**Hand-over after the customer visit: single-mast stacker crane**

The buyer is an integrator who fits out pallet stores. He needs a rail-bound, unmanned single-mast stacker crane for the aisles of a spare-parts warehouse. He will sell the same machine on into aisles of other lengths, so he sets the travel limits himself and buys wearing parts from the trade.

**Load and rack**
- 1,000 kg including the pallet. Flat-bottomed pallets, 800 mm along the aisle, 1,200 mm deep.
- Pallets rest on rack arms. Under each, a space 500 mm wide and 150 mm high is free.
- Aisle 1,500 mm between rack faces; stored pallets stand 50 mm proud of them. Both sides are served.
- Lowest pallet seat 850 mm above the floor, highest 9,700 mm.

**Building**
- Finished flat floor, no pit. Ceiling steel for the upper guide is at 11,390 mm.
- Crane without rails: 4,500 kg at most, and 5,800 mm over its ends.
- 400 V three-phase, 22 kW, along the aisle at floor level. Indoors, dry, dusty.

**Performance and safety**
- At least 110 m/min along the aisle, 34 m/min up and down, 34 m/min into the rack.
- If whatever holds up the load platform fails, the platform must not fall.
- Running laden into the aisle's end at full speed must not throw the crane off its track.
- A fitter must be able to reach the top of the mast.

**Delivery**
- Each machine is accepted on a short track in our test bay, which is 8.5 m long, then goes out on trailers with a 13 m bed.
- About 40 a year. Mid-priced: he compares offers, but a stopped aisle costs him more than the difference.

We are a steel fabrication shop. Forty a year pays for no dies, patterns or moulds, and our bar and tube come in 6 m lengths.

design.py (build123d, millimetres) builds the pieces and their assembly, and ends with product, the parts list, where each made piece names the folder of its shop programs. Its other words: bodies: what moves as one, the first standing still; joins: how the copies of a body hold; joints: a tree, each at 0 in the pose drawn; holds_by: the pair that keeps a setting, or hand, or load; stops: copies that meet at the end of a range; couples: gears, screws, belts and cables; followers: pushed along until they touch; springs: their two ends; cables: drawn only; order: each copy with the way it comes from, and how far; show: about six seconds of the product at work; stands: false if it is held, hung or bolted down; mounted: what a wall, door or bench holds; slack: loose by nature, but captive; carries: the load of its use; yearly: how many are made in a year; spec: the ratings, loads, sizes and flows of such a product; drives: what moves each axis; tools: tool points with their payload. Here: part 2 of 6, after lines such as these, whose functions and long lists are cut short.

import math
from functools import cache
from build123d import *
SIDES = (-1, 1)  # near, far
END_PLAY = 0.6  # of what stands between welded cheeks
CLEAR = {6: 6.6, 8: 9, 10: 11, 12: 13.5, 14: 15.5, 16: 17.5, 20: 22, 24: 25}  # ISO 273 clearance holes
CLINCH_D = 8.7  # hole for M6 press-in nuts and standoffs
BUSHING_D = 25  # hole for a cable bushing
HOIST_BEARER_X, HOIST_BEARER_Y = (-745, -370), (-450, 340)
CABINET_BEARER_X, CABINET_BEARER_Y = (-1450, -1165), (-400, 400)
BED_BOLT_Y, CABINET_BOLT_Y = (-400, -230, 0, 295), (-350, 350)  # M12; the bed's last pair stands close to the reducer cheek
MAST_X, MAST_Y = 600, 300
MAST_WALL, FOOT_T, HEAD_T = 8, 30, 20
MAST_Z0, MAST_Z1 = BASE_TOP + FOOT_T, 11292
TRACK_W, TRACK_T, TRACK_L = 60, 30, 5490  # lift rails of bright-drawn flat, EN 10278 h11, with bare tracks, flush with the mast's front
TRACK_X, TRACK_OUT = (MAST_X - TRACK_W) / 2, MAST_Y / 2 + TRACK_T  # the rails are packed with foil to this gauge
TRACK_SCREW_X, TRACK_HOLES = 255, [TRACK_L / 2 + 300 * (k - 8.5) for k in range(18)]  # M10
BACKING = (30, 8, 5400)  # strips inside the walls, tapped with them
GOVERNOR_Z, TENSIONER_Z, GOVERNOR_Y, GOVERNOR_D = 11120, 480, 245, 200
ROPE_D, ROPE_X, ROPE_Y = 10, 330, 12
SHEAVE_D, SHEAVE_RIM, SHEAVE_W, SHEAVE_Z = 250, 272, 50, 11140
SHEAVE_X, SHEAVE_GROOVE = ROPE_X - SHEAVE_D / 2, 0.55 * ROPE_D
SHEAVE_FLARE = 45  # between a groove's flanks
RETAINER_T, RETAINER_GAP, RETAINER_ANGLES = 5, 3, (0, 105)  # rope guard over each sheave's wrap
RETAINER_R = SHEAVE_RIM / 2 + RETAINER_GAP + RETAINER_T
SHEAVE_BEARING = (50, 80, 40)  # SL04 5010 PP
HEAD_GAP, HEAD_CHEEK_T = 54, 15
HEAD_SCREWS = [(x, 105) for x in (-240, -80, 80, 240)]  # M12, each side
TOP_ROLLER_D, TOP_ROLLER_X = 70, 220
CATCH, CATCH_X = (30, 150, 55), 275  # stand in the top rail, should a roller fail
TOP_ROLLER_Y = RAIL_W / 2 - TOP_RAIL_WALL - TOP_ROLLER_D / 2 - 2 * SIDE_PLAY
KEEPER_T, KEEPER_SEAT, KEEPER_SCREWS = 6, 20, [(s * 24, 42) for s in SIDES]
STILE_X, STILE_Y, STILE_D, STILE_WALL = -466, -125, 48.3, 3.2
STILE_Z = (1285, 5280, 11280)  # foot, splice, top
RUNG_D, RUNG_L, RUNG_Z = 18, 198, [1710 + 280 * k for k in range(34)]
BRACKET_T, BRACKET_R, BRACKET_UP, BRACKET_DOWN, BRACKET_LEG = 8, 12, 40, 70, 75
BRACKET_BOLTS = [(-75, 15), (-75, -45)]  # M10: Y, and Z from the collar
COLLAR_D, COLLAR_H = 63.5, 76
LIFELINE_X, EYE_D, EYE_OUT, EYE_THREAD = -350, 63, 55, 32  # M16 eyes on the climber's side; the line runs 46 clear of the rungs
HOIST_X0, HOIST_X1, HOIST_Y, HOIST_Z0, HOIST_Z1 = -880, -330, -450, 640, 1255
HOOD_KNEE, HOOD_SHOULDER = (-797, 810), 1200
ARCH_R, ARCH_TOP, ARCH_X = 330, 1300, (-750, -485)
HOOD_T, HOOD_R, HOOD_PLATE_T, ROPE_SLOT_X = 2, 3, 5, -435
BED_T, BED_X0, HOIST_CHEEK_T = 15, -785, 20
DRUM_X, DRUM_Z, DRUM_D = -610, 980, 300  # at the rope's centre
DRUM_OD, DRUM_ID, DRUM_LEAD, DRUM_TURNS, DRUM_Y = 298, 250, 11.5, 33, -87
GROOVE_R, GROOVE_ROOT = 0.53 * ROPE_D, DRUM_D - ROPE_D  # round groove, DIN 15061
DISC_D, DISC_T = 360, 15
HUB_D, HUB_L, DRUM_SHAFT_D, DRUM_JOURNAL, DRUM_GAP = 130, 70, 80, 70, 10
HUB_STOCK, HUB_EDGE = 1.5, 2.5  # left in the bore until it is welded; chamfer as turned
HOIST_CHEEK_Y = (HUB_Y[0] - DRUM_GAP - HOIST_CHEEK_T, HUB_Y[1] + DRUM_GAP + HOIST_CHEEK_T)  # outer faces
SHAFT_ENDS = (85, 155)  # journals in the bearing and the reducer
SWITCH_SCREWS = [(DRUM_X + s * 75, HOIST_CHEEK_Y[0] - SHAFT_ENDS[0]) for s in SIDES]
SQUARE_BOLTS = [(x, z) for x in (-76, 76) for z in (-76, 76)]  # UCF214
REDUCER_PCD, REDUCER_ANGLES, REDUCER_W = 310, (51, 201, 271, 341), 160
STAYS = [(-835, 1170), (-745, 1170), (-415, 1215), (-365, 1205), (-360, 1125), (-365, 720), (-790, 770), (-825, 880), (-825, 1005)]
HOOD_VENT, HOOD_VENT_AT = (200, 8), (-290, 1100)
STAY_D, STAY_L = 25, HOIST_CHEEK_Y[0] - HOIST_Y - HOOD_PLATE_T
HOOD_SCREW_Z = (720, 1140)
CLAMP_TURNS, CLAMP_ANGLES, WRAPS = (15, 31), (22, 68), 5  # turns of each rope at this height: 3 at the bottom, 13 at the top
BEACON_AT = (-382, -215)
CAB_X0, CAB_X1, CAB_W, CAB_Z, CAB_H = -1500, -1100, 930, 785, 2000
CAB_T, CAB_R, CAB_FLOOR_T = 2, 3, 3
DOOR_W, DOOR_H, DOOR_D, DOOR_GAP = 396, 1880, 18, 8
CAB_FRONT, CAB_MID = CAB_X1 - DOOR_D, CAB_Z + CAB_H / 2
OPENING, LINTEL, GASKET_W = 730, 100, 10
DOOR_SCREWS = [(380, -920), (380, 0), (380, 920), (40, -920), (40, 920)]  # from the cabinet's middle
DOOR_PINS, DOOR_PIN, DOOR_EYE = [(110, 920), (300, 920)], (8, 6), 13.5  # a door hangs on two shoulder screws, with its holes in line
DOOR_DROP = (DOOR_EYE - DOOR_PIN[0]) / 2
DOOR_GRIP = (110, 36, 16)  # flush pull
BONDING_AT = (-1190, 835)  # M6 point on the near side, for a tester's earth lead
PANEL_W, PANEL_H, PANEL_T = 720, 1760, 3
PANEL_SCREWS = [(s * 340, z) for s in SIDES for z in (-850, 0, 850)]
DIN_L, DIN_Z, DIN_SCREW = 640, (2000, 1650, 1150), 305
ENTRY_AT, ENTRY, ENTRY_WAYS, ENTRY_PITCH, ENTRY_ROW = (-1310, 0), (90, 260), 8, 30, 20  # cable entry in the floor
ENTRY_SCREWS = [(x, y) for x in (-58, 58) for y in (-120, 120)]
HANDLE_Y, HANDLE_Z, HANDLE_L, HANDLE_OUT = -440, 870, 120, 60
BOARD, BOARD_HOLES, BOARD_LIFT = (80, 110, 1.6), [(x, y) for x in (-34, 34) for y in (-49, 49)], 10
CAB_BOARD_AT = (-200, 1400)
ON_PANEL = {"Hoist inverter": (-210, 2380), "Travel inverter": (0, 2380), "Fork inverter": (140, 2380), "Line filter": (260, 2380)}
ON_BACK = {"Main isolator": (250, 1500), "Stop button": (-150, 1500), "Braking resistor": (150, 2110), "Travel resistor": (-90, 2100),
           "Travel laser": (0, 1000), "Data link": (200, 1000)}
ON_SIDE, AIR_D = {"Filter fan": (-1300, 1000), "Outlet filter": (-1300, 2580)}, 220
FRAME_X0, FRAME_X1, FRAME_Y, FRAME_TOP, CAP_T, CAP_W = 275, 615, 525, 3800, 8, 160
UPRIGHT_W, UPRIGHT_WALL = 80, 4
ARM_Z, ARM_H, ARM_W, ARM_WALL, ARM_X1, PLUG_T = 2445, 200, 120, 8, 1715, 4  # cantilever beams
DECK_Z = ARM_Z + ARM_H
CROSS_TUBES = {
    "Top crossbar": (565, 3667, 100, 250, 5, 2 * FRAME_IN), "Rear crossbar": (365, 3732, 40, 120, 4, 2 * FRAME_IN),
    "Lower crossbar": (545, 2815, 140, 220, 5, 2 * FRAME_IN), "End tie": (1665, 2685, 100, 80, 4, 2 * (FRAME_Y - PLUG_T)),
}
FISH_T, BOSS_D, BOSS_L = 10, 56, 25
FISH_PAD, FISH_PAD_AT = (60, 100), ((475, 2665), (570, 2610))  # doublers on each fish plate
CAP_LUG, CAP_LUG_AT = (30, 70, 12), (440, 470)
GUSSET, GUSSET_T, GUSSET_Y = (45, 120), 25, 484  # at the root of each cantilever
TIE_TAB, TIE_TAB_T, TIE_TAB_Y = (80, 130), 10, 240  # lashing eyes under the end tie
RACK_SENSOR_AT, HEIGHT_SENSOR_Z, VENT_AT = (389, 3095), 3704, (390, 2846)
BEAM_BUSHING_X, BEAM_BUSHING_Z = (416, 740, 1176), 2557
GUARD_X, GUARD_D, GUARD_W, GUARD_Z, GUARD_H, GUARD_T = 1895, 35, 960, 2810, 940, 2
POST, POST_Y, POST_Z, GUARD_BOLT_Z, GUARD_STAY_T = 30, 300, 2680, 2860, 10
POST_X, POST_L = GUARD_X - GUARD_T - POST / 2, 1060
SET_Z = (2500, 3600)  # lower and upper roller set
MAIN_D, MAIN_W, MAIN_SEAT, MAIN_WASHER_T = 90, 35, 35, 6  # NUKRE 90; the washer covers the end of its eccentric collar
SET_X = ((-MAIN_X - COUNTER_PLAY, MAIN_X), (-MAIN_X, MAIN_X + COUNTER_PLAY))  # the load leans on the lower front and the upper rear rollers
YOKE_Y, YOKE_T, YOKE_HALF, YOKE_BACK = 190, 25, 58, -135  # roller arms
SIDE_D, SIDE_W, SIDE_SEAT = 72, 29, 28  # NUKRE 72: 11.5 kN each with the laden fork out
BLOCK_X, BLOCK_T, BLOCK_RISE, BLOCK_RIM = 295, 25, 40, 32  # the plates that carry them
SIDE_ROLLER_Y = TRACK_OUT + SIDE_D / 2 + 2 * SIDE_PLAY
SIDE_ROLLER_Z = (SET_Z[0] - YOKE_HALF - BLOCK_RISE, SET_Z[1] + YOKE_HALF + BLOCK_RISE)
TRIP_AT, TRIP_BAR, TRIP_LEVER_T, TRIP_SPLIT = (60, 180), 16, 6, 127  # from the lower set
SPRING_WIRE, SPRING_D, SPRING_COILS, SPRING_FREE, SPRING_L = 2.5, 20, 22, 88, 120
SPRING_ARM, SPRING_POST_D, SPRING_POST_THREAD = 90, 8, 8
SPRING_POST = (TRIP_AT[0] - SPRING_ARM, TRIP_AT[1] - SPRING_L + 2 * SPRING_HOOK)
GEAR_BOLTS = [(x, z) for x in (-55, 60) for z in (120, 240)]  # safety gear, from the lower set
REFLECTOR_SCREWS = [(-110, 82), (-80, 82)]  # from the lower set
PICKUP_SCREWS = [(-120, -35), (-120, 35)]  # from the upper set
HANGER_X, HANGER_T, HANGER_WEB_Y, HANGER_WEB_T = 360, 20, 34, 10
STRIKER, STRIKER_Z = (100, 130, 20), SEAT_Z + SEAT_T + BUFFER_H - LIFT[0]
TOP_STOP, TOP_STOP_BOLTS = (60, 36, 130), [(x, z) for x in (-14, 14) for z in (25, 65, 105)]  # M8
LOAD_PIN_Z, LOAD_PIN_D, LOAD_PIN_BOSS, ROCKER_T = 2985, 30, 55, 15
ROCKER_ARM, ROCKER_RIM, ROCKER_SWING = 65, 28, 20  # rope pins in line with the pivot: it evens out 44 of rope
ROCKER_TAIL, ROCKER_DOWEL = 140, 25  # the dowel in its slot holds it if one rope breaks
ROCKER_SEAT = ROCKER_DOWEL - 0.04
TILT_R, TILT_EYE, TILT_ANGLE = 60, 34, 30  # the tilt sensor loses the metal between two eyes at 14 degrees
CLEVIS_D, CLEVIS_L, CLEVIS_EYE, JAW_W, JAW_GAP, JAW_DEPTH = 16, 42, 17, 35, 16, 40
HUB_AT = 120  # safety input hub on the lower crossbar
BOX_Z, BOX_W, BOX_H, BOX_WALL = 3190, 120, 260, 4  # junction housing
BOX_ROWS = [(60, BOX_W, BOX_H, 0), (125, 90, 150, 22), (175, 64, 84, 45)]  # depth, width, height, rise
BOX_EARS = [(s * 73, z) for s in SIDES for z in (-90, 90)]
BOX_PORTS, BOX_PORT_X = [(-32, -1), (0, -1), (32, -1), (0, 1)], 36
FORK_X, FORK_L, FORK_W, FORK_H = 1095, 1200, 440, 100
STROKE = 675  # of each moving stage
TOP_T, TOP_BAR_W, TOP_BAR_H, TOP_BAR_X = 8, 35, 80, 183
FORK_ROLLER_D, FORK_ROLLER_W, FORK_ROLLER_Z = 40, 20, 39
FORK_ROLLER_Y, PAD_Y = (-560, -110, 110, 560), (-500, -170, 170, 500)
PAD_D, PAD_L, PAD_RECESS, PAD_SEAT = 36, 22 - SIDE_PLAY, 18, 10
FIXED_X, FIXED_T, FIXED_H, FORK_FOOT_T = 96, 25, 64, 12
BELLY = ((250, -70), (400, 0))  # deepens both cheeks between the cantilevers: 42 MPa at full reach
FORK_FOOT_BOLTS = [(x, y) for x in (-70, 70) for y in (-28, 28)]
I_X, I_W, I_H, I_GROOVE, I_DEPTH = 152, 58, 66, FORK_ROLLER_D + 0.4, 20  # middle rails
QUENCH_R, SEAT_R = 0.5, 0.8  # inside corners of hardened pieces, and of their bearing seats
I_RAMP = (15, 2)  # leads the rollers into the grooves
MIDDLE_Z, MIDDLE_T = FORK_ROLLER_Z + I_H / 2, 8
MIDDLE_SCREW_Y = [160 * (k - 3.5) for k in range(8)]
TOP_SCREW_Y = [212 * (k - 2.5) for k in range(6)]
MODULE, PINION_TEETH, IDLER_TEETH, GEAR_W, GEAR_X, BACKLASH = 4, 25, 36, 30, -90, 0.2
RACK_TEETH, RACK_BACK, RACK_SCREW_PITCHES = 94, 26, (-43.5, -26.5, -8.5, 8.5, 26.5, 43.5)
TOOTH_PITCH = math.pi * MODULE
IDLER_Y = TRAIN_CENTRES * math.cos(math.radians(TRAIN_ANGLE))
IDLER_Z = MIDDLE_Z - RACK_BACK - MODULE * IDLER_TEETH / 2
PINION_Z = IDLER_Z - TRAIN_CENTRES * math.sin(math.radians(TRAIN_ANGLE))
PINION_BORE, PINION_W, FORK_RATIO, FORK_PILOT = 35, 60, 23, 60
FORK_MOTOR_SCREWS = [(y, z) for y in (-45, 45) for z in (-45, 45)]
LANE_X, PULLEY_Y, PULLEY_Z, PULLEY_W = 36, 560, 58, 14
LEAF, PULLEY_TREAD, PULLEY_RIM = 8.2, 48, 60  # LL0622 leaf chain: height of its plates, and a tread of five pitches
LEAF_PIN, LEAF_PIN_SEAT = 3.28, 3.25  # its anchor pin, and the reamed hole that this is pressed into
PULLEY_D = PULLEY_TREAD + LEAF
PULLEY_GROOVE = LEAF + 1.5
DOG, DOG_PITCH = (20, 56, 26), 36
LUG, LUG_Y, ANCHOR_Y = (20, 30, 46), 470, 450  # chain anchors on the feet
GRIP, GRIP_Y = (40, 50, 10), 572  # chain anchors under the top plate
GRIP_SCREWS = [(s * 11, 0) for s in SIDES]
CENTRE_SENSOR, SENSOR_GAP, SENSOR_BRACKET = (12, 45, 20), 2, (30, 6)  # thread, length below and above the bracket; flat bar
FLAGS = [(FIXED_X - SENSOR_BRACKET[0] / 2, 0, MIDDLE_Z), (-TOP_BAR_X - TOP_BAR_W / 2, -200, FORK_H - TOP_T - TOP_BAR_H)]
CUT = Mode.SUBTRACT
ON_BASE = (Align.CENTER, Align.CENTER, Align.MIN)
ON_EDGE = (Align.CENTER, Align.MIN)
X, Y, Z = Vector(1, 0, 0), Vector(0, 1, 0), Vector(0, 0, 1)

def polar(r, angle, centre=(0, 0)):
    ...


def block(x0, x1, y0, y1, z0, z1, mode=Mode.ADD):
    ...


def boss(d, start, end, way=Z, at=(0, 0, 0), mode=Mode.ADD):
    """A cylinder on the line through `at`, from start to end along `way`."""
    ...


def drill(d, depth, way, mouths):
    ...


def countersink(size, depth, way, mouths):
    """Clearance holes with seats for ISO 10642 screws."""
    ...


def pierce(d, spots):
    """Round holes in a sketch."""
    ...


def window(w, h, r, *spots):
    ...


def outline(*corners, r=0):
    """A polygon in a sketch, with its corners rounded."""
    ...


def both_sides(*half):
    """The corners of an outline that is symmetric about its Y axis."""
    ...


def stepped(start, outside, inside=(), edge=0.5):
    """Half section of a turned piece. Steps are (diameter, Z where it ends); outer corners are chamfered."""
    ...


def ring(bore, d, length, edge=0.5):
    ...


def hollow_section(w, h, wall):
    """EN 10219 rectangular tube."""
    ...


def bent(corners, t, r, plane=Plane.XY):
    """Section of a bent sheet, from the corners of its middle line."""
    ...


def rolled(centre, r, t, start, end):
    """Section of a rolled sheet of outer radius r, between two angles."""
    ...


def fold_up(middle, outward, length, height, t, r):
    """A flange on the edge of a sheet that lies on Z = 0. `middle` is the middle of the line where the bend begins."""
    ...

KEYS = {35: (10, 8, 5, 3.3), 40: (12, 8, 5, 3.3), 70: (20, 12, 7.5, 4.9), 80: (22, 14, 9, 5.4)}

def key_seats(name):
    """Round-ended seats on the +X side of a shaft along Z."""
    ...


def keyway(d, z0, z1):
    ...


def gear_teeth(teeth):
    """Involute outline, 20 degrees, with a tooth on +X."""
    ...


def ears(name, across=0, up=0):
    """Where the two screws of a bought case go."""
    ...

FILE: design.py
@cache
def make_rail_backing():
    with BuildPart() as strip:
        Box(*BACKING)
        drill(10, BACKING[1], -Y, [(0, BACKING[1] / 2, z - TRACK_L / 2) for z in TRACK_HOLES])
    return strip.part


@cache
def make_top_stop():
    with BuildPart() as stop:
        Box(*TOP_STOP, align=ON_BASE)
        drill(CLEAR[8], TOP_STOP[1], -Y, [(x, TOP_STOP[1] / 2, z) for x, z in TOP_STOP_BOLTS])
    return stop.part


@cache
def make_head_plate():
    with BuildPart() as plate:
        with BuildSketch():
            Rectangle(MAST_X, MAST_Y)
            with Locations((TRACK_X, 0)):
                Rectangle(TRACK_W, 2 * TRACK_OUT)
            pierce(16, [(a * TOP_ROLLER_X, b * TOP_ROLLER_Y) for a in SIDES for b in SIDES])
        extrude(amount=HEAD_T)
        countersink(12, HEAD_T, -Z, [(x, s * y, HEAD_T) for x, y in HEAD_SCREWS for s in SIDES])
    return plate.part


@cache
def make_head_catch():
    with BuildPart() as catch:
        Box(*CATCH, align=ON_BASE)
    return catch.part


@cache
def make_head_cheek():
    with BuildPart() as cheek:
        with BuildSketch():
            outline(*both_sides((SHEAVE_X + 60, -60), (SHEAVE_X + 80, 60), (SHEAVE_X + 80, MAST_Z1 - SHEAVE_Z)), r=15)
            pierce(SHEAVE_BEARING[0], [(s * SHEAVE_X, 0) for s in SIDES])
            pierce(8, [(s * SHEAVE_X + x, z) for s in SIDES for x, z in KEEPER_SCREWS])
        extrude(amount=HEAD_CHEEK_T)
    return cheek.part


@cache
def make_sheave():
    _, d, width = SHEAVE_BEARING
    with BuildPart() as sheave:
        revolve(stepped(-SHEAVE_W / 2, [(SHEAVE_RIM, SHEAVE_W / 2)], [(74, -width / 2), (d - 0.03, SHEAVE_W / 2)], edge=1), Axis.Z)
        with BuildSketch(Plane.XZ):
            with Locations(*[((SHEAVE_D - ROPE_D) / 2 + SHEAVE_GROOVE, s * ROPE_Y) for s in SIDES]):
                Circle(SHEAVE_GROOVE)
                foot = polar(SHEAVE_GROOVE, 90 + SHEAVE_FLARE / 2)
                lip = polar(15, SHEAVE_FLARE / 2, foot)
                Polygon((foot[0], -foot[1]), (lip[0], -lip[1]), lip, foot, align=None)
        revolve(axis=Axis.Z, mode=CUT)
    return sheave.part


@cache
def make_rope_guard():
    """Keeps slack ropes in their grooves."""
    with BuildPart() as guard:
        extrude(rolled((0, 0), RETAINER_R, RETAINER_T, *RETAINER_ANGLES), HEAD_GAP / 2, both=True)
    return guard.part


@cache
def make_sheave_pin():
    d, face = SHEAVE_BEARING[0] - 0.03, HEAD_GAP / 2 + HEAD_CHEEK_T
    with BuildPart() as pin:
        revolve(stepped(-face - 2, [(d, face + 13)], edge=1), Axis.Z)
        with BuildSketch(Plane.XZ):
            with Locations((KEEPER_SEAT, face)):
                Rectangle(10, KEEPER_T + 0.2, align=Align.MIN)
        revolve(axis=Axis.Z, mode=CUT)
    return pin.part


@cache
def make_sheave_spacer():
    return ring(SHEAVE_BEARING[0] + 0.2, 60, (HEAD_GAP - SHEAVE_BEARING[2] - END_PLAY) / 2)


@cache
def make_keeper_plate():
    with BuildPart() as keeper:
        with BuildSketch():
            outline(*both_sides((40, KEEPER_SEAT + 0.2), (40, 58)), r=4)
            pierce(CLEAR[8], KEEPER_SCREWS)
        extrude(amount=KEEPER_T)
    return keeper.part


# ---------------------------------------------------------------- ladder

def stile(z0, z1):
    with BuildPart() as tube:
        boss(STILE_D, 0, z1 - z0)
        boss(STILE_D - 2 * STILE_WALL, 0, z1 - z0, mode=CUT)
        drill(RUNG_D + 0.2, STILE_D, -X, [(STILE_D / 2, 0, z - z0) for z in RUNG_Z if z0 < z < z1])
    return tube.part


@cache
def make_lower_stile():
    return stile(*STILE_Z[:2])


@cache
def make_upper_stile():
    return stile(*STILE_Z[1:])


@cache
def make_rung():
    with BuildPart() as rung:
        boss(RUNG_D, 0, RUNG_L)
    return rung.part


@cache
def make_ladder_collar():
    return ring(STILE_D + 0.4, COLLAR_D, COLLAR_H)


@cache
def make_ladder_bracket():
    """X = 0 lies on the mast, and Y points down."""
    heel, tip = -BRACKET_R - BRACKET_T, STILE_X + COLLAR_D / 2 + MAST_X / 2
    with BuildPart() as bracket:
        with BuildSketch():
            outline((heel, -BRACKET_UP), (heel, BRACKET_DOWN), (-55, BRACKET_DOWN), (tip, 32), (tip, -32), (-55, -BRACKET_UP))
            pierce(CLEAR[16], [(LIFELINE_X + MAST_X / 2, 0)])
        extrude(amount=BRACKET_T)
        fold_up((heel, (BRACKET_DOWN - BRACKET_UP) / 2, 0), X, BRACKET_UP + BRACKET_DOWN, BRACKET_LEG, BRACKET_T, BRACKET_R)
        drill(CLEAR[10], BRACKET_T, -X, [(0, -z, y - STILE_Y + BRACKET_T / 2) for y, z in BRACKET_BOLTS])
    return bracket.part


# ---------------------------------------------------------------- hoist

def from_drum(*spots):
    return [(x - DRUM_X, z - DRUM_Z) for x, z in spots]


@cache
def make_hoist_bed():
    with BuildPart() as bed:
        with BuildSketch():
            y0, x1 = HOIST_Y + HOOD_PLATE_T + 1, HOIST_X1 - HOOD_T - 1
            outline((BED_X0, y0), (x1, y0), (x1, HOIST_CHEEK_Y[1]), (BED_X0, HOIST_CHEEK_Y[1]), r=5)
            pierce(CLEAR[12], [(x, y) for x in HOIST_BEARER_X for y in BED_BOLT_Y])
            pierce(8, SWITCH_SCREWS)
            window(240, 120, 40, (-560, -335))
            window(240, 300, 40, (-560, 80))
        extrude(amount=BED_T)
    return bed.part


def hoist_cheek(bolts, stays):
    foot, front, back = HOIST_Z0 + BED_T, HOIST_X1 - HOOD_T, HOIST_X0 + 8
    with BuildPart() as cheek:
        with BuildSketch():
            outline(*from_drum((BED_X0 + 5, foot), (front, foot), (front, HOIST_Z1 - 15), (-640, HOIST_Z1 - 15), (-740, HOOD_SHOULDER - 8),
                               (back, HOOD_SHOULDER - 8), (back, HOOD_KNEE[1] + 10)), r=8)
            Circle(50, mode=CUT)
            pierce(16, bolts)
            if stays:
                pierce(CLEAR[10], from_drum(*stays))
        extrude(amount=HOIST_CHEEK_T)
        drill(8, 16, -X, [(front - DRUM_X, z - DRUM_Z, HOIST_CHEEK_T / 2) for z in HOOD_SCREW_Z])
    return cheek.part


@cache
def make_bearing_cheek():
    return hoist_cheek(SQUARE_BOLTS, STAYS)


@cache
def make_reducer_cheek():
    return hoist_cheek([polar(REDUCER_PCD / 2, a) for a in REDUCER_ANGLES], ())


def on_drum(turn, angle, r):
    """A point over the groove, so many turns and degrees from its start."""
    return Vector(*polar(r, angle), DRUM_LEAD * (turn + angle / 360))


@cache
def make_drum():
    """Two ropes follow each other in one right-hand groove."""
    centre = GROOVE_ROOT / 2 + GROOVE_R
    with BuildPart() as groove:
        with BuildLine() as path:
            Helix(DRUM_LEAD, DRUM_LEAD, centre)
        with BuildSketch(Plane.XZ):
            with Locations((centre, 0)):
                Circle(GROOVE_R)
        sweep(path=path.line, is_frenet=True)
    with BuildPart() as one_turn:
        revolve(stepped(0, [(DRUM_OD, DRUM_LEAD)], [(DRUM_ID, DRUM_LEAD)], edge=0), Axis.Z)
        add([groove.part, Pos(0, 0, -DRUM_LEAD) * groove.part, Pos(0, 0, DRUM_LEAD) * groove.part], mode=CUT)
    turns = [Pos(0, 0, k * DRUM_LEAD) * one_turn.part.solid() for k in range(DRUM_TURNS)]
    with BuildPart() as drum:
        add(turns[0].fuse(*turns[1:], glue=True), clean=False)
        for angle in CLAMP_ANGLES:
            drill(10, 30, -X.rotate(Axis.Z, angle), [on_drum(turn, angle, DRUM_D / 2) for turn in CLAMP_TURNS])
    return drum.part


@cache
def make_drum_flange():
    with BuildPart() as disc:
        with BuildSketch():
            Circle(DISC_D / 2)
            Circle(HUB_D / 2 + 0.2, mode=CUT)
        extrude(amount=DISC_T)
    return disc.part


def hub_blank():
    return stepped(0, [(HUB_D, HUB_L)], [(DRUM_SHAFT_D - 2 * HUB_STOCK, HUB_L)], edge=HUB_EDGE)


@cache
def make_drum_hub():
    """Drum, flanges and hubs are welded as one; both hubs are then bored in line, true to the groove."""
    with BuildPart() as hub:
        revolve(hub_blank(), Axis.Z)
        boss(DRUM_SHAFT_D, 0, HUB_L, mode=CUT)
        keyway(DRUM_SHAFT_D, 0, HUB_L)
    return hub.part


@cache
def make_drum_shaft():
    near, far = HOIST_CHEEK_Y
    with BuildPart() as shaft:
        revolve(stepped(near - SHAFT_ENDS[0], [(DRUM_JOURNAL - 0.02, near + END_PLAY), (DRUM_SHAFT_D - 0.03, far), (DRUM_JOURNAL - 0.02, far + SHAFT_ENDS[1])], edge=1), Axis.Z)
        key_seats("Hub key")
        key_seats("Reducer key")
        drill(12, 24, Z, [(0, 0, near - SHAFT_ENDS[0])])  # drives the geared limit switch
    return shaft.part


@cache
def make_drum_spacer():
    return ring(DRUM_SHAFT_D + 0.2, 95, DRUM_GAP + HOIST_CHEEK_T - END_PLAY / 2)


@cache
def make_hood_stay():
    with BuildPart() as stay:
        boss(STAY_D, 0, STAY_L)
        drill(10, 22, Z, [(0, 0, 0)])
        drill(10, 22, -Z, [(0, 0, STAY_L)])
    return stay.part


ARCH_CENTRE = (0, ARCH_TOP - ARCH_R - DRUM_Z)
ARCH_ANGLES = [math.degrees(math.acos((x - DRUM_X) / ARCH_R)) for x in reversed(ARCH_X)]
HOOD_L = HOIST_CHEEK_Y[1] - HOIST_Y - HOOD_PLATE_T - 1


@cache
def make_hood_plate():
    with BuildPart() as plate:
        with BuildSketch():
            with Locations(ARCH_CENTRE):
                Circle(ARCH_R)
            split(bisect_by=Plane((0, HOOD_SHOULDER - DRUM_Z, 0), z_dir=Y))
            outline(*from_drum((HOOD_KNEE[0], HOIST_Z0), (HOIST_X1, HOIST_Z0), (HOIST_X1, HOIST_Z1), (-790, HOIST_Z1),
                               (HOIST_X0, HOOD_SHOULDER), (HOIST_X0, HOOD_KNEE[1])), r=5)
            pierce(CLEAR[10], from_drum(*STAYS))
        extrude(amount=HOOD_PLATE_T)
    return plate.part


@cache
def make_hood_front():
    """Z runs from the hood's far edge to its plate."""
    x, top, start = HOIST_X1 - HOOD_T / 2, HOIST_Z1 - HOOD_T / 2, HOIST_CHEEK_Y[1] - 1
    cheeks = (HOIST_CHEEK_Y[0] + HOIST_CHEEK_T / 2, HOIST_CHEEK_Y[1] - HOIST_CHEEK_T / 2)
    with BuildPart() as sheet:
        extrude(bent(from_drum((x, HOIST_Z0 + 2), (x, top), (ROPE_SLOT_X, top)), HOOD_T, HOOD_R), HOOD_L, dir=Z)
        drill(CLEAR[8], HOOD_T, -X, [(HOIST_X1 - DRUM_X, z - DRUM_Z, start - y) for z in HOOD_SCREW_Z for y in cheeks])
        drill(20.5, HOOD_T, -Y, [(BEACON_AT[0] - DRUM_X, HOIST_Z1 - DRUM_Z, start - BEACON_AT[1])])
        with BuildSketch(Plane.YZ.offset(HOIST_X1 - DRUM_X)):
            with Locations((HOOD_VENT_AT[1] - DRUM_Z, start - HOOD_VENT_AT[0])):
                SlotOverall(*HOOD_VENT, rotation=90)
        extrude(amount=-HOOD_T, mode=CUT)
    return sheet.part


@cache
def make_hood_arch():
    with BuildPart() as sheet:
        extrude(rolled(ARCH_CENTRE, ARCH_R, HOOD_T, *ARCH_ANGLES), HOOD_L, dir=Z)
    return sheet.part


@cache
def make_hood_back():
    x, top = HOIST_X0 + HOOD_T / 2, HOOD_SHOULDER - HOOD_T / 2
    with BuildPart() as sheet:
        extrude(bent(from_drum((HOOD_KNEE[0] - 1, HOIST_Z0 + 5), (x, HOOD_KNEE[1]), (x, top), (ARCH_X[0], top)), HOOD_T, HOOD_R), HOOD_L, dir=Z)
    return sheet.part


# ---------------------------------------------------------------- cabinet

CAB_D = CAB_FRONT - CAB_X0


@cache
def make_cabinet_shell():
    """Back, sides and door posts in one sheet; X = 0 is the back and Z = 0 the underside of the floor."""
    back, front, side_y = CAB_T / 2, CAB_D - CAB_T / 2, (CAB_W - CAB_T) / 2
    half = [(front, -OPENING / 2), (front, -side_y), (back, -side_y)]
    with BuildPart() as shell:
        extrude(bent(half + [(x, -y) for x, y in reversed(half)], CAB_T, CAB_R, Plane.XY.offset(CAB_FLOOR_T)), CAB_H - CAB_T - CAB_FLOOR_T, dir=Z)
        drill(CLINCH_D, CAB_T, -X, [(CAB_D, s * y, CAB_H / 2 + z) for y, z in DOOR_SCREWS[:3] for s in SIDES])
        drill(CLINCH_D, CAB_T, X, [(0, y, CAB_H / 2 + z) for y, z in PANEL_SCREWS])
        drill(CLINCH_D, CAB_T, X, [(0, y, z - CAB_Z) for name, at in ON_BACK.items() for y, z in ears(name, *at)])
        drill(BUSHING_D, CAB_T, X, [(0, y, z - CAB_Z) for y, z in ON_BACK.values()])
        drill(CLINCH_D, CAB_T, -Y, [(x - CAB_X0, CAB_W / 2, z - CAB_Z) for name, at in ON_SIDE.items() for x, z in ears(name, *at)])
        drill(AIR_D, CAB_T, -Y, [(x - CAB_X0, CAB_W / 2, z - CAB_Z) for x, z in ON_SIDE.values()])
        drill(CLINCH_D, CAB_T, Y, [(BONDING_AT[0] - CAB_X0, -CAB_W / 2, BONDING_AT[1] - CAB_Z)])
        drill(CLEAR[6], CAB_T, X, [(0, HANDLE_Y, HANDLE_Z - CAB_Z + s * HANDLE_L / 2) for s in SIDES])
    return shell.part


def cabinet_lid(t, pins=()):
    """Roof and floor: a sheet with a lip between the door posts."""
    heel = CAB_D - CAB_R - t
    with BuildSketch(mode=Mode.PRIVATE) as sheet:
        with Locations((CAB_D / 2, 0)):
            RectangleRounded(CAB_D, CAB_W, CAB_R + CAB_T)
        with Locations((CAB_D, 0)):
            Rectangle(2 * (CAB_D - heel), OPENING, mode=CUT)
        with Locations(*[(CAB_D, s * (OPENING / 2 + 1.5)) for s in SIDES]):
            SlotOverall(24, 4, mode=CUT)  # bend reliefs
    extrude(sheet.sketch, t)
    fold_up((heel, 0, 0), X, OPENING - 1, LINTEL, t, CAB_R)
    drill(CLINCH_D, t, -X, [(CAB_D, s * y, CAB_H / 2 - z) for y, z in (DOOR_SCREWS[-1], *pins) for s in SIDES])


@cache
def make_cabinet_roof():
    with BuildPart() as roof:
        cabinet_lid(CAB_T, DOOR_PINS)
    return roof.part


@cache
def make_cabinet_floor():
    centre = Vector(ENTRY_AT[0] - CAB_X0, ENTRY_AT[1])
    with BuildPart() as floor:
        cabinet_lid(CAB_FLOOR_T)
        with BuildSketch():
            with Locations(centre):
                RectangleRounded(*ENTRY, 6)
        extrude(amount=CAB_FLOOR_T, mode=CUT)
        drill(CLINCH_D, CAB_FLOOR_T, Z, [centre + at for at in ENTRY_SCREWS])
        drill(CLEAR[12], CAB_FLOOR_T, Z, [(x - CAB_X0, y, 0) for x in CABINET_BEARER_X for y in CABINET_BOLT_Y])
    return floor.part


def tray(w, h, depth, t, r, open_foot=False):
    """A sheet w by h about the origin, with its edges folded up."""
    x, y = w / 2 - r - t, h / 2 - r - t
    low = -h / 2 if open_foot else -y
    block(-x, x, low, y, 0, t)
    for s in SIDES:
        fold_up((s * x, (low + y) / 2, 0), X * s, y - low, depth, t, r)
        if s > 0 or not open_foot:
            fold_up((0, s * y, 0), Y * s, 2 * x, depth, t, r)


DOOR_Y = (DOOR_W + DOOR_GAP) / 2


@cache
def make_cabinet_door():
    """Lifts off its two pins: the hoist leaves it no room to swing. It fits either side, turned over."""
    with BuildPart() as door:
        tray(DOOR_W, DOOR_H, DOOR_D, CAB_T, CAB_R)
        drill(CLEAR[6], CAB_T, Z, [(y - DOOR_Y, z, 0) for y, z in DOOR_SCREWS])
        drill(DOOR_EYE, CAB_T, Z, [(y - DOOR_Y, s * (z - DOOR_DROP), 0) for y, z in DOOR_PINS for s in SIDES])
        with BuildSketch():
            RectangleRounded(*DOOR_GRIP[:2], 4)
        extrude(amount=CAB_T, mode=CUT)
    return door.part


PLATE_NUTS = [spot for name, at in ON_PANEL.items() for spot in ears(name, *at)] + [(s * DIN_SCREW, z) for z in DIN_Z for s in SIDES]


@cache
def make_mounting_plate():
    with BuildPart() as plate:
        with BuildSketch():
            RectangleRounded(PANEL_W, PANEL_H, 8)
            pierce(CLEAR[6], PANEL_SCREWS)
            with Locations((0, -CAB_MID)):
                pierce(CLINCH_D, PLATE_NUTS)
                pierce(3, [(CAB_BOARD_AT[0] + y, CAB_BOARD_AT[1] + z) for y, z in BOARD_HOLES])
                pierce(BUSHING_D, list(ON_BACK.values()))
        extrude(amount=PANEL_T)
    return plate.part


@cache
def make_sensor_board():
    with BuildPart() as board:
        with BuildSketch():
            Rectangle(*BOARD[:2])
            pierce(3.2, BOARD_HOLES)
        extrude(amount=BOARD[2])
    return board.part


# ---------------------------------------------------------------- carriage

FRAME_X, FRAME_D = (FRAME_X0 + FRAME_X1) / 2, FRAME_X1 - FRAME_X0


def upright(s):
    def outside(x, z):
        return x - FRAME_X, s * UPRIGHT_W / 2, z - DECK_Z

    x, z = CROSS_TUBES["Lower crossbar"][:2]
    with BuildPart() as tube:
        extrude(hollow_section(FRAME_D, UPRIGHT_W, UPRIGHT_WALL), FRAME_TOP - CAP_T - DECK_Z)
        drill(18, UPRIGHT_WALL, Y * -s, [outside(*RACK_SENSOR_AT)])
        drill(18, UPRIGHT_WALL, -X, [(FRAME_D / 2, 0, HEIGHT_SENSOR_Z - DECK_Z)])
        drill(22, UPRIGHT_WALL, Y * -s, [outside(*VENT_AT)])
        drill(BUSHING_D, UPRIGHT_WALL, Y * s, [(x - FRAME_X, -s * UPRIGHT_W / 2, z - DECK_Z)])  # cable way
    return tube.part


@cache
def make_near_upright():
    return upright(-1)


@cache
def make_far_upright():
    return upright(1)


def cantilever(cable_way):
    with BuildPart() as tube:
        extrude(Pos(0, 0, FRAME_X0 + PLUG_T) * hollow_section(ARM_W, ARM_H, ARM_WALL), ARM_X1 - FRAME_X0 - 2 * PLUG_T)
        drill(8, ARM_WALL, -Y, [(y, ARM_H / 2, FORK_X + x) for x, y in FORK_FOOT_BOLTS])
        drill(6.5, ARM_WALL, Y, [(0, -ARM_H / 2, FORK_X)])  # vent
        if cable_way:
            drill(BUSHING_D, ARM_WALL, X, [(-ARM_W / 2, BEAM_BUSHING_Z - ARM_Z - ARM_H / 2, x) for x in BEAM_BUSHING_X])
    return tube.part


@cache
def make_near_cantilever():
    return cantilever(False)


@cache
def make_far_cantilever():
    return cantilever(True)


def cross_tube(name, hole=6.5, screws=()):
    """With a vent or a cable way in its back."""
    w, h, wall, length = CROSS_TUBES[name][2:]
    with BuildPart() as tube:
        extrude(hollow_section(w, h, wall), length / 2, both=True)
        drill(hole, wall, X, [(-w / 2, 0, 0)])
        if screws:
            drill(6, wall, X, [(-w / 2, z, -y) for y, z in screws])
    return tube.part


@cache
def make_top_crossbar():
    return cross_tube("Top crossbar")


@cache
def make_rear_crossbar():
    return cross_tube("Rear crossbar")


@cache
def make_lower_crossbar():
    return cross_tube("Lower crossbar", BUSHING_D, ears("Safety hub", HUB_AT))


@cache
def make_end_tie():
    return cross_tube("End tie")


def tube_cap(w, h, wall, vents=()):
    with BuildPart() as cap:
        with BuildSketch():
            RectangleRounded(w, h, 2 * wall)
            if vents:
                pierce(8, vents)
        extrude(amount=PLUG_T)
    return cap.part


@cache
def make_cantilever_cap():
    return tube_cap(ARM_W, ARM_H, ARM_WALL)


@cache
def make_tie_cap():
    return tube_cap(*CROSS_TUBES["End tie"][2:5], vents=[(0, -28)])


@cache
def make_frame_cap():
    inner = FRAME_X1 - CROSS_TUBES["Top crossbar"][2]
    half = [(inner, FRAME_Y - CAP_W), (FRAME_X0, FRAME_Y - CAP_W), (FRAME_X0, FRAME_Y), (FRAME_X1, FRAME_Y)]
    with BuildPart() as cap:
        with BuildSketch():
            outline(*half, *[(x, -y) for x, y in reversed(half)], r=2 * UPRIGHT_WALL)
        extrude(amount=CAP_T)
    return cap.part


@cache
def make_fish_plate():
    """Stiffens the corner between an upright and its cantilever."""
    with BuildPart() as plate:
        with BuildSketch():
            outline((FRAME_X0 - 8, 2605), (470, 2605), (505, 2550), (FRAME_X1 - 5, 2550), (FRAME_X1 + 8, DECK_Z), (FRAME_X1 + 8, 2770), (FRAME_X0 - 8, 2770), r=10)
        extrude(amount=FISH_T)
    return plate.part


@cache
def make_fish_pad():
    with BuildPart() as pad:
        with BuildSketch():
            RectangleRounded(*FISH_PAD, 20)
        extrude(amount=FISH_T)
    return pad.part


@cache
def make_root_gusset():
    w, h = GUSSET
    with BuildPart() as gusset:
        with BuildSketch():
            outline((0, 0), (w, 0), (w, h / 2), (w / 2, h), (0, h), r=5)
        extrude(amount=GUSSET_T)
    return gusset.part


@cache
def make_cap_lug():
    with BuildPart() as lug:
        Box(*CAP_LUG, align=ON_BASE)
    return lug.part


@cache
def make_tie_tab():
    with BuildPart() as tab:
        with BuildSketch() as plate:
            Rectangle(*TIE_TAB, align=ON_EDGE)
            fillet(plate.vertices().group_by(Axis.Y)[0], 25)
            pierce(30, [(0, TIE_TAB[0] / 2)])
        extrude(amount=TIE_TAB_T)
    return tab.part


@cache
def make_transport_boss():
    with BuildPart() as pad:
        boss(BOSS_D, 0, BOSS_L)
        drill(20, BOSS_L, Z, [(0, 0, 0)])
    return pad.part


@cache
def make_end_guard():
    with BuildPart() as guard:
        tray(GUARD_W, GUARD_H, GUARD_D, GUARD_T, CAB_R, open_foot=True)
        drill(CLEAR[12], GUARD_T, Z, [(s * POST_Y, GUARD_BOLT_Z - GUARD_Z - GUARD_H / 2, 0) for s in SIDES])
        drill(CLEAR[6], GUARD_T, Z, [(s * POST_Y, GUARD_H / 2 - 50, 0) for s in SIDES])
    return guard.part


@cache
def make_guard_post():
    with BuildPart() as post:
        Box(POST, POST, POST_L, align=ON_BASE)
        drill(12, POST, -X, [(POST / 2, 0, GUARD_BOLT_Z - POST_Z)])
        drill(6, 14, -X, [(POST / 2, 0, GUARD_Z + GUARD_H - 50 - POST_Z)])
    return post.part


@cache
def make_guard_stay():
    x, z, w, h = CROSS_TUBES["End tie"][:4]
    foot, post = z + h / 2, POST_X - POST / 2
    with BuildPart() as stay:
        with BuildSketch():
            outline((x - w / 2, foot), (x + w / 2, foot), (post, foot + 55), (post, foot + 150), (x - w / 2, foot + 8))
        extrude(amount=GUARD_STAY_T)
    return stay.part


def back_of(name):
    """X of a cross tube's back."""
    return CROSS_TUBES[name][0] - CROSS_TUBES[name][2] / 2

@cache
def make_upper_roller_arm():
    """Welded to the top crossbar, and by its shoulder to the rear crossbar, which takes the side load."""
    _, z, w, h = CROSS_TUBES["Rear crossbar"][:4]
    front, heel, shoulder = back_of("Top crossbar") - TRACK_X, back_of("Rear crossbar") - TRACK_X, z - h / 2 - SET_Z[1]
    with BuildPart() as arm:
        with BuildSketch():
            outline((YOKE_BACK, -YOKE_HALF), (front, -YOKE_HALF), (front, 170), (front - 30, 170), (heel + w + 15, shoulder),
                    (heel, shoulder), (heel - 15, YOKE_HALF), (YOKE_BACK, YOKE_HALF), r=8)
            pierce(MAIN_SEAT, [(x, 0) for x in SET_X[1]])
            pierce(8, PICKUP_SCREWS)
        extrude(amount=YOKE_T)
    return arm.part


@cache
def make_lower_roller_arm():
    front = back_of("Lower crossbar") - TRACK_X
    with BuildPart() as arm:
        with BuildSketch():
            outline((YOKE_BACK, -YOKE_HALF), (-YOKE_BACK, -YOKE_HALF), (front, 210), (front, 420), (front - 50, 420), (-80, 270), (YOKE_BACK, 100), r=8)
            pierce(MAIN_SEAT, [(x, 0) for x in SET_X[0]])
            pierce(30, [TRIP_AT])
            pierce(CLEAR[12], GEAR_BOLTS)
            pierce(8, [*REFLECTOR_SCREWS, SPRING_POST])
        extrude(amount=YOKE_T)
    return arm.part


def side_roller_plate(*corners):
    """About the roller's stud: X points away from the mast, Y toward the roller arm."""
    with BuildPart() as plate:
        with BuildSketch():
            outline((-BLOCK_RIM, BLOCK_RISE), (-BLOCK_RIM, -BLOCK_RIM), (BLOCK_RIM, -BLOCK_RIM), *corners)
            pierce(SIDE_SEAT, [(0, 0)])
        extrude(amount=BLOCK_T)
    return plate.part


@cache
def make_side_roller_block():
    """Hooks over the upper arm's edge."""
    face, toe = YOKE_Y + YOKE_T - SIDE_ROLLER_Y, BLOCK_RISE + 30
    return side_roller_plate((BLOCK_RIM, toe), (face, toe), (face, BLOCK_RISE))


@cache
def make_side_roller_strut():
    """Passes under the lower arm, and leads the side load into the cantilever."""
    beam, foot = FRAME_Y - ARM_W - SIDE_ROLLER_Y, ARM_Z + 2 * ARM_WALL - SIDE_ROLLER_Z[0]
    top = foot + ARM_H - 4 * ARM_WALL
    return side_roller_plate((beam, foot), (beam, top), (beam - 25, top), (65, BLOCK_RISE))


@cache
def make_hanger():
    """Carries the load pin, and on its foot the plate that lands on the lift buffer."""
    foot = STRIKER_Z + STRIKER[2]
    top = CROSS_TUBES["Rear crossbar"][1] - CROSS_TUBES["Rear crossbar"][3] / 2
    with BuildPart() as hanger:
        with BuildSketch():
            outline(*both_sides((58, foot), (58, foot + 25), (35, foot + 90), (35, 2620), (70, 2700), (70, 3000), (85, 3070),
                                (85, 3310), (30, 3400), (30, top)), r=5)
            pierce(LOAD_PIN_D, [(0, LOAD_PIN_Z)])
            pierce(ROCKER_SEAT, [(0, LOAD_PIN_Z - ROCKER_TAIL)])
            pierce(18, [(0, LOAD_PIN_Z - TILT_R)])
            pierce(6, [(y, BOX_Z + z) for y, z in BOX_EARS])
        extrude(amount=HANGER_T)
        drill(3, 8, -Z, [(y, BOX_Z + z, HANGER_T) for y, z in BOARD_HOLES])
    return hanger.part


@cache
def make_striker_plate():
    with BuildPart() as plate:
        with BuildSketch():
            RectangleRounded(*STRIKER[:2], 10)
        extrude(amount=STRIKER[2])
    return plate.part


@cache
def make_hanger_web():
    with BuildPart() as web:
        with BuildSketch():
            RectangleRounded(back_of("Lower crossbar") - HANGER_X - HANGER_T, 200, 3)
        extrude(amount=HANGER_WEB_T)
    return web.part


@cache
def make_equaliser():
    half = ROCKER_ARM + ROCKER_RIM
    with BuildPart() as rocker:
        with BuildSketch():
            outline(*both_sides((half - 15, -ROCKER_TAIL - 32), (half, -ROCKER_TAIL + 20), (half, ROCKER_RIM)), r=20)
            pierce(LOAD_PIN_D, [(0, 0)])
            pierce(CLEVIS_EYE, [(s * ROCKER_ARM, 0) for s in SIDES])
            pierce(TILT_EYE, [polar(TILT_R, s * TILT_ANGLE - 90) for s in SIDES])
            with BuildLine(mode=Mode.PRIVATE):
                swing = CenterArc((0, 0), ROCKER_TAIL, -90 - ROCKER_SWING, 2 * ROCKER_SWING)
            SlotArc(swing, ROCKER_DOWEL + END_PLAY, mode=CUT)
        extrude(amount=ROCKER_T)
    return rocker.part


@cache
def make_load_pin_spacer():
    """Welded on the hanger and reamed with it, it lengthens the load pin's seat."""
    return ring(LOAD_PIN_D, LOAD_PIN_BOSS, HANGER_X - ROPE_X - (ROCKER_T + END_PLAY) / 2, edge=0)


def trip_bar(start, end):
    with BuildPart() as bar:
        block(-TRIP_BAR / 2, TRIP_BAR / 2, -TRIP_BAR / 2, TRIP_BAR / 2, start, end)
    return bar.part


@cache
def make_trip_shaft():
    """Links the two safety gears."""
    return trip_bar(1 - YOKE_Y, TRIP_SPLIT)


@cache
def make_trip_stub():
    return trip_bar(TRIP_SPLIT + 1, GOVERNOR_Y + 10)


TRIP_REACH = TRACK_X + TRIP_AT[0] - GOVERNOR_D / 2


@cache
def make_trip_lever():
    with BuildPart() as lever:
        with BuildSketch():
            outline((20, -20), (20, 20), (-TRIP_REACH - 14, 14), (-TRIP_REACH - 14, -14), r=10)
            pierce(8, [(-SPRING_ARM, 0)])
            Rectangle(TRIP_BAR + 0.3, TRIP_BAR + 0.3, mode=CUT)
            pierce(10.5, [(-TRIP_REACH, 0)])
        extrude(amount=TRIP_LEVER_T)
    return lever.part


@cache
def make_trip_spring():
    """Hooked over a post on the roller arm and one on the trip lever."""
    bore, r = SPRING_D - 2 * SPRING_WIRE, (SPRING_D - SPRING_WIRE) / 2
    with BuildPart() as spring:
        revolve(stepped(0, [(SPRING_D, SPRING_L)], [(bore, SPRING_L)], edge=0), Axis.Z)
        drill(bore - 0.1, 2 * SPRING_D, Y, [(0, -SPRING_D, z) for z in (r - 0.05, SPRING_L - r + 0.05)])
    return spring.part


@cache
def make_junction_housing():
    def sections(wall):
        rows = [(0, *BOX_ROWS[0][1:]), *BOX_ROWS[:-1], (BOX_ROWS[-1][0] - wall, *BOX_ROWS[-1][1:])]
        faces = []
        for depth, w, h, rise in rows:
            with BuildSketch(Plane((0, rise, depth), x_dir=X, z_dir=Z)) as section:
                RectangleRounded(w - 2 * wall, h - 2 * wall, 12 - wall)
            faces.append(section.sketch)
        return faces

    with BuildPart() as housing:
        loft(sections(0), ruled=True)
        with BuildSketch():
            with Locations(*[(0, z) for y, z in BOX_EARS if y > 0]):
                SlotCenterToCenter(2 * BOX_EARS[-1][0], 22)
            pierce(CLEAR[6], BOX_EARS)
        extrude(amount=BOX_WALL)
        loft(sections(BOX_WALL), ruled=True, mode=CUT)
        drill(30.5, BOX_WALL, -Z, [(0, BOX_ROWS[-1][3], BOX_ROWS[-1][0])])
        for y, s in BOX_PORTS:
            drill(BUSHING_D + 0.5, BOX_WALL, Y * -s, [(y, s * BOX_H / 2, BOX_PORT_X)])
    return housing.part


# ---------------------------------------------------------------- telescopic fork

def fork_cheek(drive):
    with BuildPart() as cheek:
        with BuildSketch():
            RectangleRounded(FORK_L, FIXED_H, 6, align=ON_EDGE)
            outline(*both_sides(*BELLY))
            if drive:
                outline(*both_sides((70, PINION_Z - 70), (170, 20)), r=10)
                pierce(FORK_PILOT + 0.6, [(0, PINION_Z)])
                pierce(16, [(s * IDLER_Y, IDLER_Z) for s in SIDES])
                pierce(CLEAR[8], [(y, PINION_Z + z) for y, z in FORK_MOTOR_SCREWS])
            pierce(18, [(y, FORK_ROLLER_Z) for y in FORK_ROLLER_Y])
            pierce(8, [(y, FORK_ROLLER_Z) for y in PAD_Y])
        extrude(amount=FIXED_T)
    return cheek.part


@cache
def make_fork_drive_cheek():
    return fork_cheek(True)


@cache
def make_fork_plain_cheek():
    return fork_cheek(False)


@cache
def make_fork_foot():
    with BuildPart() as foot:
        with BuildSketch():
            Rectangle(2 * FIXED_X, ARM_W)
            pierce(CLEAR[8], FORK_FOOT_BOLTS)
        extrude(amount=FORK_FOOT_T)
    return foot.part


@cache
def make_sensor_bracket():
    """About its sensor: one is welded along the plain cheek, the other by its end to the drive cheek."""
    w, t = SENSOR_BRACKET
    with BuildPart() as bracket:
        block(-w / 2, -FLAGS[1][0] - FIXED_X - FIXED_T, -w / 2, w / 2, -t, 0)
        drill(CENTRE_SENSOR[0], t, -Z, [(0, 0, 0)])
    return bracket.part


LOWER_RUN_Z, UPPER_RUN_Z = PULLEY_Z - PULLEY_D / 2, PULLEY_Z + PULLEY_D / 2


@cache
def make_chain_lug():
    """Anchors a leaf chain and stops the middle stage."""
    with BuildPart() as lug:
        Box(*LUG, align=ON_BASE)
        drill(CLEAR[8], LUG[1], Y, [(0, -LUG[1] / 2, LOWER_RUN_Z - FORK_FOOT_T)])
    return lug.part


@cache
def make_middle_rail():
    with BuildPart() as rail:
        Box(I_W, FORK_L, I_H)
        with BuildSketch(*[Plane.YZ.offset(s * I_W / 2) for s in SIDES]):
            mouth = [(FORK_L / 2 - I_RAMP[0], I_GROOVE / 2), (FORK_L / 2, I_GROOVE / 2 + I_RAMP[1])]
            outline(*both_sides(*[(y, -z) for y, z in mouth], *reversed(mouth)))
        extrude(amount=I_DEPTH, both=True, mode=CUT)
        fillet([e for e in rail.edges() if abs(e.center().X) < I_W / 2 - I_DEPTH + 1 and abs(e.center().Z) > 1], QUENCH_R)
        drill(8, 16, -Z, [(0, y, I_H / 2) for y in MIDDLE_SCREW_Y])
    return rail.part


PULLEY_BLOCK_X = LANE_X - PULLEY_W / 2 - 2 - DOG[0] / 2
DOG_Y = STROKE - LUG_Y + DOG[1] / 2
DOGS = [(-s * x, s * y) for x, y in ((PULLEY_BLOCK_X, PULLEY_Y), (LANE_X, DOG_Y)) for s in SIDES]  # pulley blocks, then stop dogs
DOG_SCREWS = [(x, y + s * DOG_PITCH / 2) for x, y in DOGS for s in SIDES]
MIDDLE_SCREWS = [(s * I_X, y) for s in SIDES for y in MIDDLE_SCREW_Y] + [(GEAR_X + GEAR_W / 2, k * TOOTH_PITCH) for k in RACK_SCREW_PITCHES]


@cache
def make_middle_plate():
    with BuildPart() as plate:
        with BuildSketch():
            RectangleRounded(2 * I_X + I_W, FORK_L, 3)
            window(PULLEY_W + 4, 2 * (FORK_L / 2 - PULLEY_Y + 36), 5, *[(-s * LANE_X, s * FORK_L / 2) for s in SIDES])
            pierce(10, [FLAGS[0][:2]])
        extrude(amount=MIDDLE_T)
        countersink(8, MIDDLE_T, -Z, [(x, y, MIDDLE_T) for x, y in MIDDLE_SCREWS + DOG_SCREWS])
    return plate.part


@cache
def make_rack():
    """Along X, its teeth up, its pitch line on Z = 0."""
    root, end = -1.25 * MODULE, RACK_TEETH * TOOTH_PITCH / 2
    tooth = both_sides(*[(BACKLASH / 2 - TOOTH_PITCH / 4 + z * math.tan(math.radians(20)), z) for z in (root, MODULE)])
    teeth = [(k + 0.5) * TOOTH_PITCH - end for k in range(RACK_TEETH)]
    with BuildPart() as rack:
        with BuildSketch(Plane.XZ) as profile:
            outline((-end, -RACK_BACK), (-end, root), *[(x + dx, z) for x in teeth for dx, z in tooth], (end, root), (end, -RACK_BACK))
            fillet(profile.vertices().group_by(Axis.Y)[1].sort_by(Axis.X)[1:-1], QUENCH_R)
        extrude(amount=GEAR_W / 2, both=True)
        drill(8, 14.5, Z, [(k * TOOTH_PITCH, 0, -RACK_BACK) for k in RACK_SCREW_PITCHES])
    return rack.part


PINION_KEYWAY = PINION_BORE / 2 + KEYS[PINION_BORE][3] + 0.2  # at its deepest, so that its round corners clear the key


@cache
def make_pinion():
    with BuildPart() as gear:
        extrude(gear_teeth(PINION_TEETH), PINION_W, dir=Z)
        boss(PINION_BORE, 0, PINION_W, mode=CUT)
        chamfer(gear.edges().filter_by(GeomType.CIRCLE).filter_by(lambda e: e.is_closed), 0.5)
        with BuildSketch():
            RectangleRounded(PINION_KEYWAY, KEYS[PINION_BORE][0], QUENCH_R, align=(Align.MIN, Align.CENTER))
        extrude(amount=PINION_W, mode=CUT)
    return gear.part


IDLER_BEARING, PULLEY_BEARING = (20, 47, 14), (12, 32, 10)  # 6204 and 6201


@cache
def make_idler_gear():
    """A rib between its two bearings locates it both ways."""
    _, d, width = IDLER_BEARING
    with BuildPart() as gear:
        extrude(gear_teeth(IDLER_TEETH), GEAR_W, dir=Z)
        boss(d - 5, 0, GEAR_W, mode=CUT)
        for z, way in ((0, Z), (GEAR_W, -Z)):
            drill(d - 0.02, width, way, [(0, 0, z)])
        rims = gear.edges().filter_by(GeomType.CIRCLE).filter_by(lambda e: e.is_closed).sort_by(Axis.Z)
        chamfer([rims[0], rims[-1]], 0.5)
        fillet([e for e in gear.edges().filter_by(GeomType.CIRCLE).filter_by_position(Axis.Z, 1, GEAR_W - 1) if e.radius > d / 2 - 1], SEAT_R)
    return gear.part


def shoulder_pin(thread, thread_l, d, length, head_d, head_l, flats):
    """Its shank stops short of the seat, so that the head clamps bearing and spacer."""
    with BuildPart() as pin:
        revolve(stepped(-thread_l, [(thread, 0.5), (d, length), (head_d, length + head_l)], edge=0.4), Axis.Z)
        with Locations(*[(s * (flats + head_d) / 2, 0, length + 1) for s in SIDES]):
            Box(head_d, head_d, head_l, align=ON_BASE, mode=CUT)
    return pin.part


IDLER_PIN = (16, 22, IDLER_BEARING[0] - 0.01, GEAR_X + FIXED_X + GEAR_W, 27, 8, 22)


@cache
def make_idler_pin():
    return shoulder_pin(*IDLER_PIN)


@cache
def make_idler_spacer():
    return ring(IDLER_BEARING[0] + 0.2, 27, GEAR_X + FIXED_X, edge=0.3)


@cache
def make_chain_pulley():
    _, d, width = PULLEY_BEARING
    half = PULLEY_W / 2
    with BuildPart() as pulley:
        revolve(stepped(-half, [(PULLEY_RIM, half)], [(d - 4, -width / 2), (d - 0.02, half)], edge=0.4), Axis.Z)
        with BuildSketch(Plane.XZ):
            with Locations((PULLEY_D / 2, 0)):
                Rectangle(LEAF, PULLEY_GROOVE)
        revolve(axis=Axis.Z, mode=CUT)
    return pulley.part


PULLEY_GAP = LANE_X - PULLEY_BLOCK_X - DOG[0] / 2 - PULLEY_BEARING[2] / 2
PULLEY_PIN = (10, 18, PULLEY_BEARING[0] - 0.01, PULLEY_GAP + PULLEY_BEARING[2], 17, 6, 13)


@cache
def make_pulley_pin():
    return shoulder_pin(*PULLEY_PIN)


@cache
def make_pulley_spacer():
    return ring(PULLEY_BEARING[0] + 0.2, 17, PULLEY_GAP, edge=0.3)


@cache
def make_stage_block():
    """Under the middle plate: two carry the chain pulleys, two are the stop dogs."""
    with BuildPart() as dog:
        block(-DOG[0] / 2, DOG[0] / 2, -DOG[1] / 2, DOG[1] / 2, -DOG[2], 0)
        drill(8, 15, -Z, [(0, s * DOG_PITCH / 2, 0) for s in SIDES])
        drill(10, DOG[0], X, [(-DOG[0] / 2, 0, PULLEY_Z - MIDDLE_Z)])
    return dog.part


TOP_SCREWS = [(s * (TOP_BAR_X + TOP_BAR_W / 2), y) for s in SIDES for y in TOP_SCREW_Y]
GRIPS = [(s * LANE_X, s * GRIP_Y) for s in SIDES]


@cache
def make_fork_top_plate():
    with BuildPart() as plate:
        with BuildSketch():
            RectangleRounded(FORK_W, FORK_L, 5)
        extrude(amount=TOP_T)
        countersink(10, TOP_T, -Z, [(x, y, TOP_T) for x, y in TOP_SCREWS])
        countersink(6, TOP_T, -Z, [(x + dx, y + dy, TOP_T) for x, y in GRIPS for dx, dy in GRIP_SCREWS])
    return plate.part


@cache
def make_fork_top_bar():
    """X = 0 is the face that carries the rollers."""
    top = FORK_H - TOP_T
    with BuildPart() as bar:
        block(0, TOP_BAR_W, -FORK_L / 2 + 5, FORK_L / 2 - 5, top - TOP_BAR_H, top)
        drill(18, 22, X, [(0, y, FORK_ROLLER_Z) for y in FORK_ROLLER_Y])
        drill(8, 16, X, [(0, y, FORK_ROLLER_Z) for y in PAD_Y])
        drill(10, 20, -Z, [(TOP_BAR_W / 2, y, top) for y in TOP_SCREW_Y])
        drill(10, 20, Z, [(TOP_BAR_W / 2, -FLAGS[1][1], top - TOP_BAR_H)])
    return bar.part


GRIP_PIN = (-GRIP[0] / 2, 7 - GRIP[1] / 2, GRIP[2] + UPPER_RUN_Z - FORK_H + TOP_T)


@cache
def make_chain_grip():
    """Takes the end link of a leaf chain on a cross pin."""
    with BuildPart() as grip:
        with BuildSketch():
            RectangleRounded(*GRIP[:2], 3)
            window(LEAF + 1, 28, 2, (0, -GRIP[1] / 2))
            pierce(6, GRIP_SCREWS)
        extrude(amount=GRIP[2])
        drill(LEAF_PIN_SEAT, GRIP[0], X, [GRIP_PIN])
    return grip.part


@cache
def make_guide_pad():
    with BuildPart() as pad:
        revolve(stepped(0, [(PAD_D, PAD_L)], edge=1.5), Axis.Z)
        drill(CLEAR[8], PAD_L, Z, [(0, 0, 0)])
        boss(PAD_RECESS, PAD_SEAT, PAD_L, mode=CUT)
    return pad.part


# ---------------------------------------------------------------- bought parts

# Screws, nuts and washers by their use: standard, thread, length, finish.
# Grade 8.8 or better. Screws, studs and plain nuts are set in medium threadlocker, but for doors and earth points.
PAINTED, GREY, ZINC, BLACK = "#f2a400 paint", "#74767a paint", "zinc steel", "blackened steel"
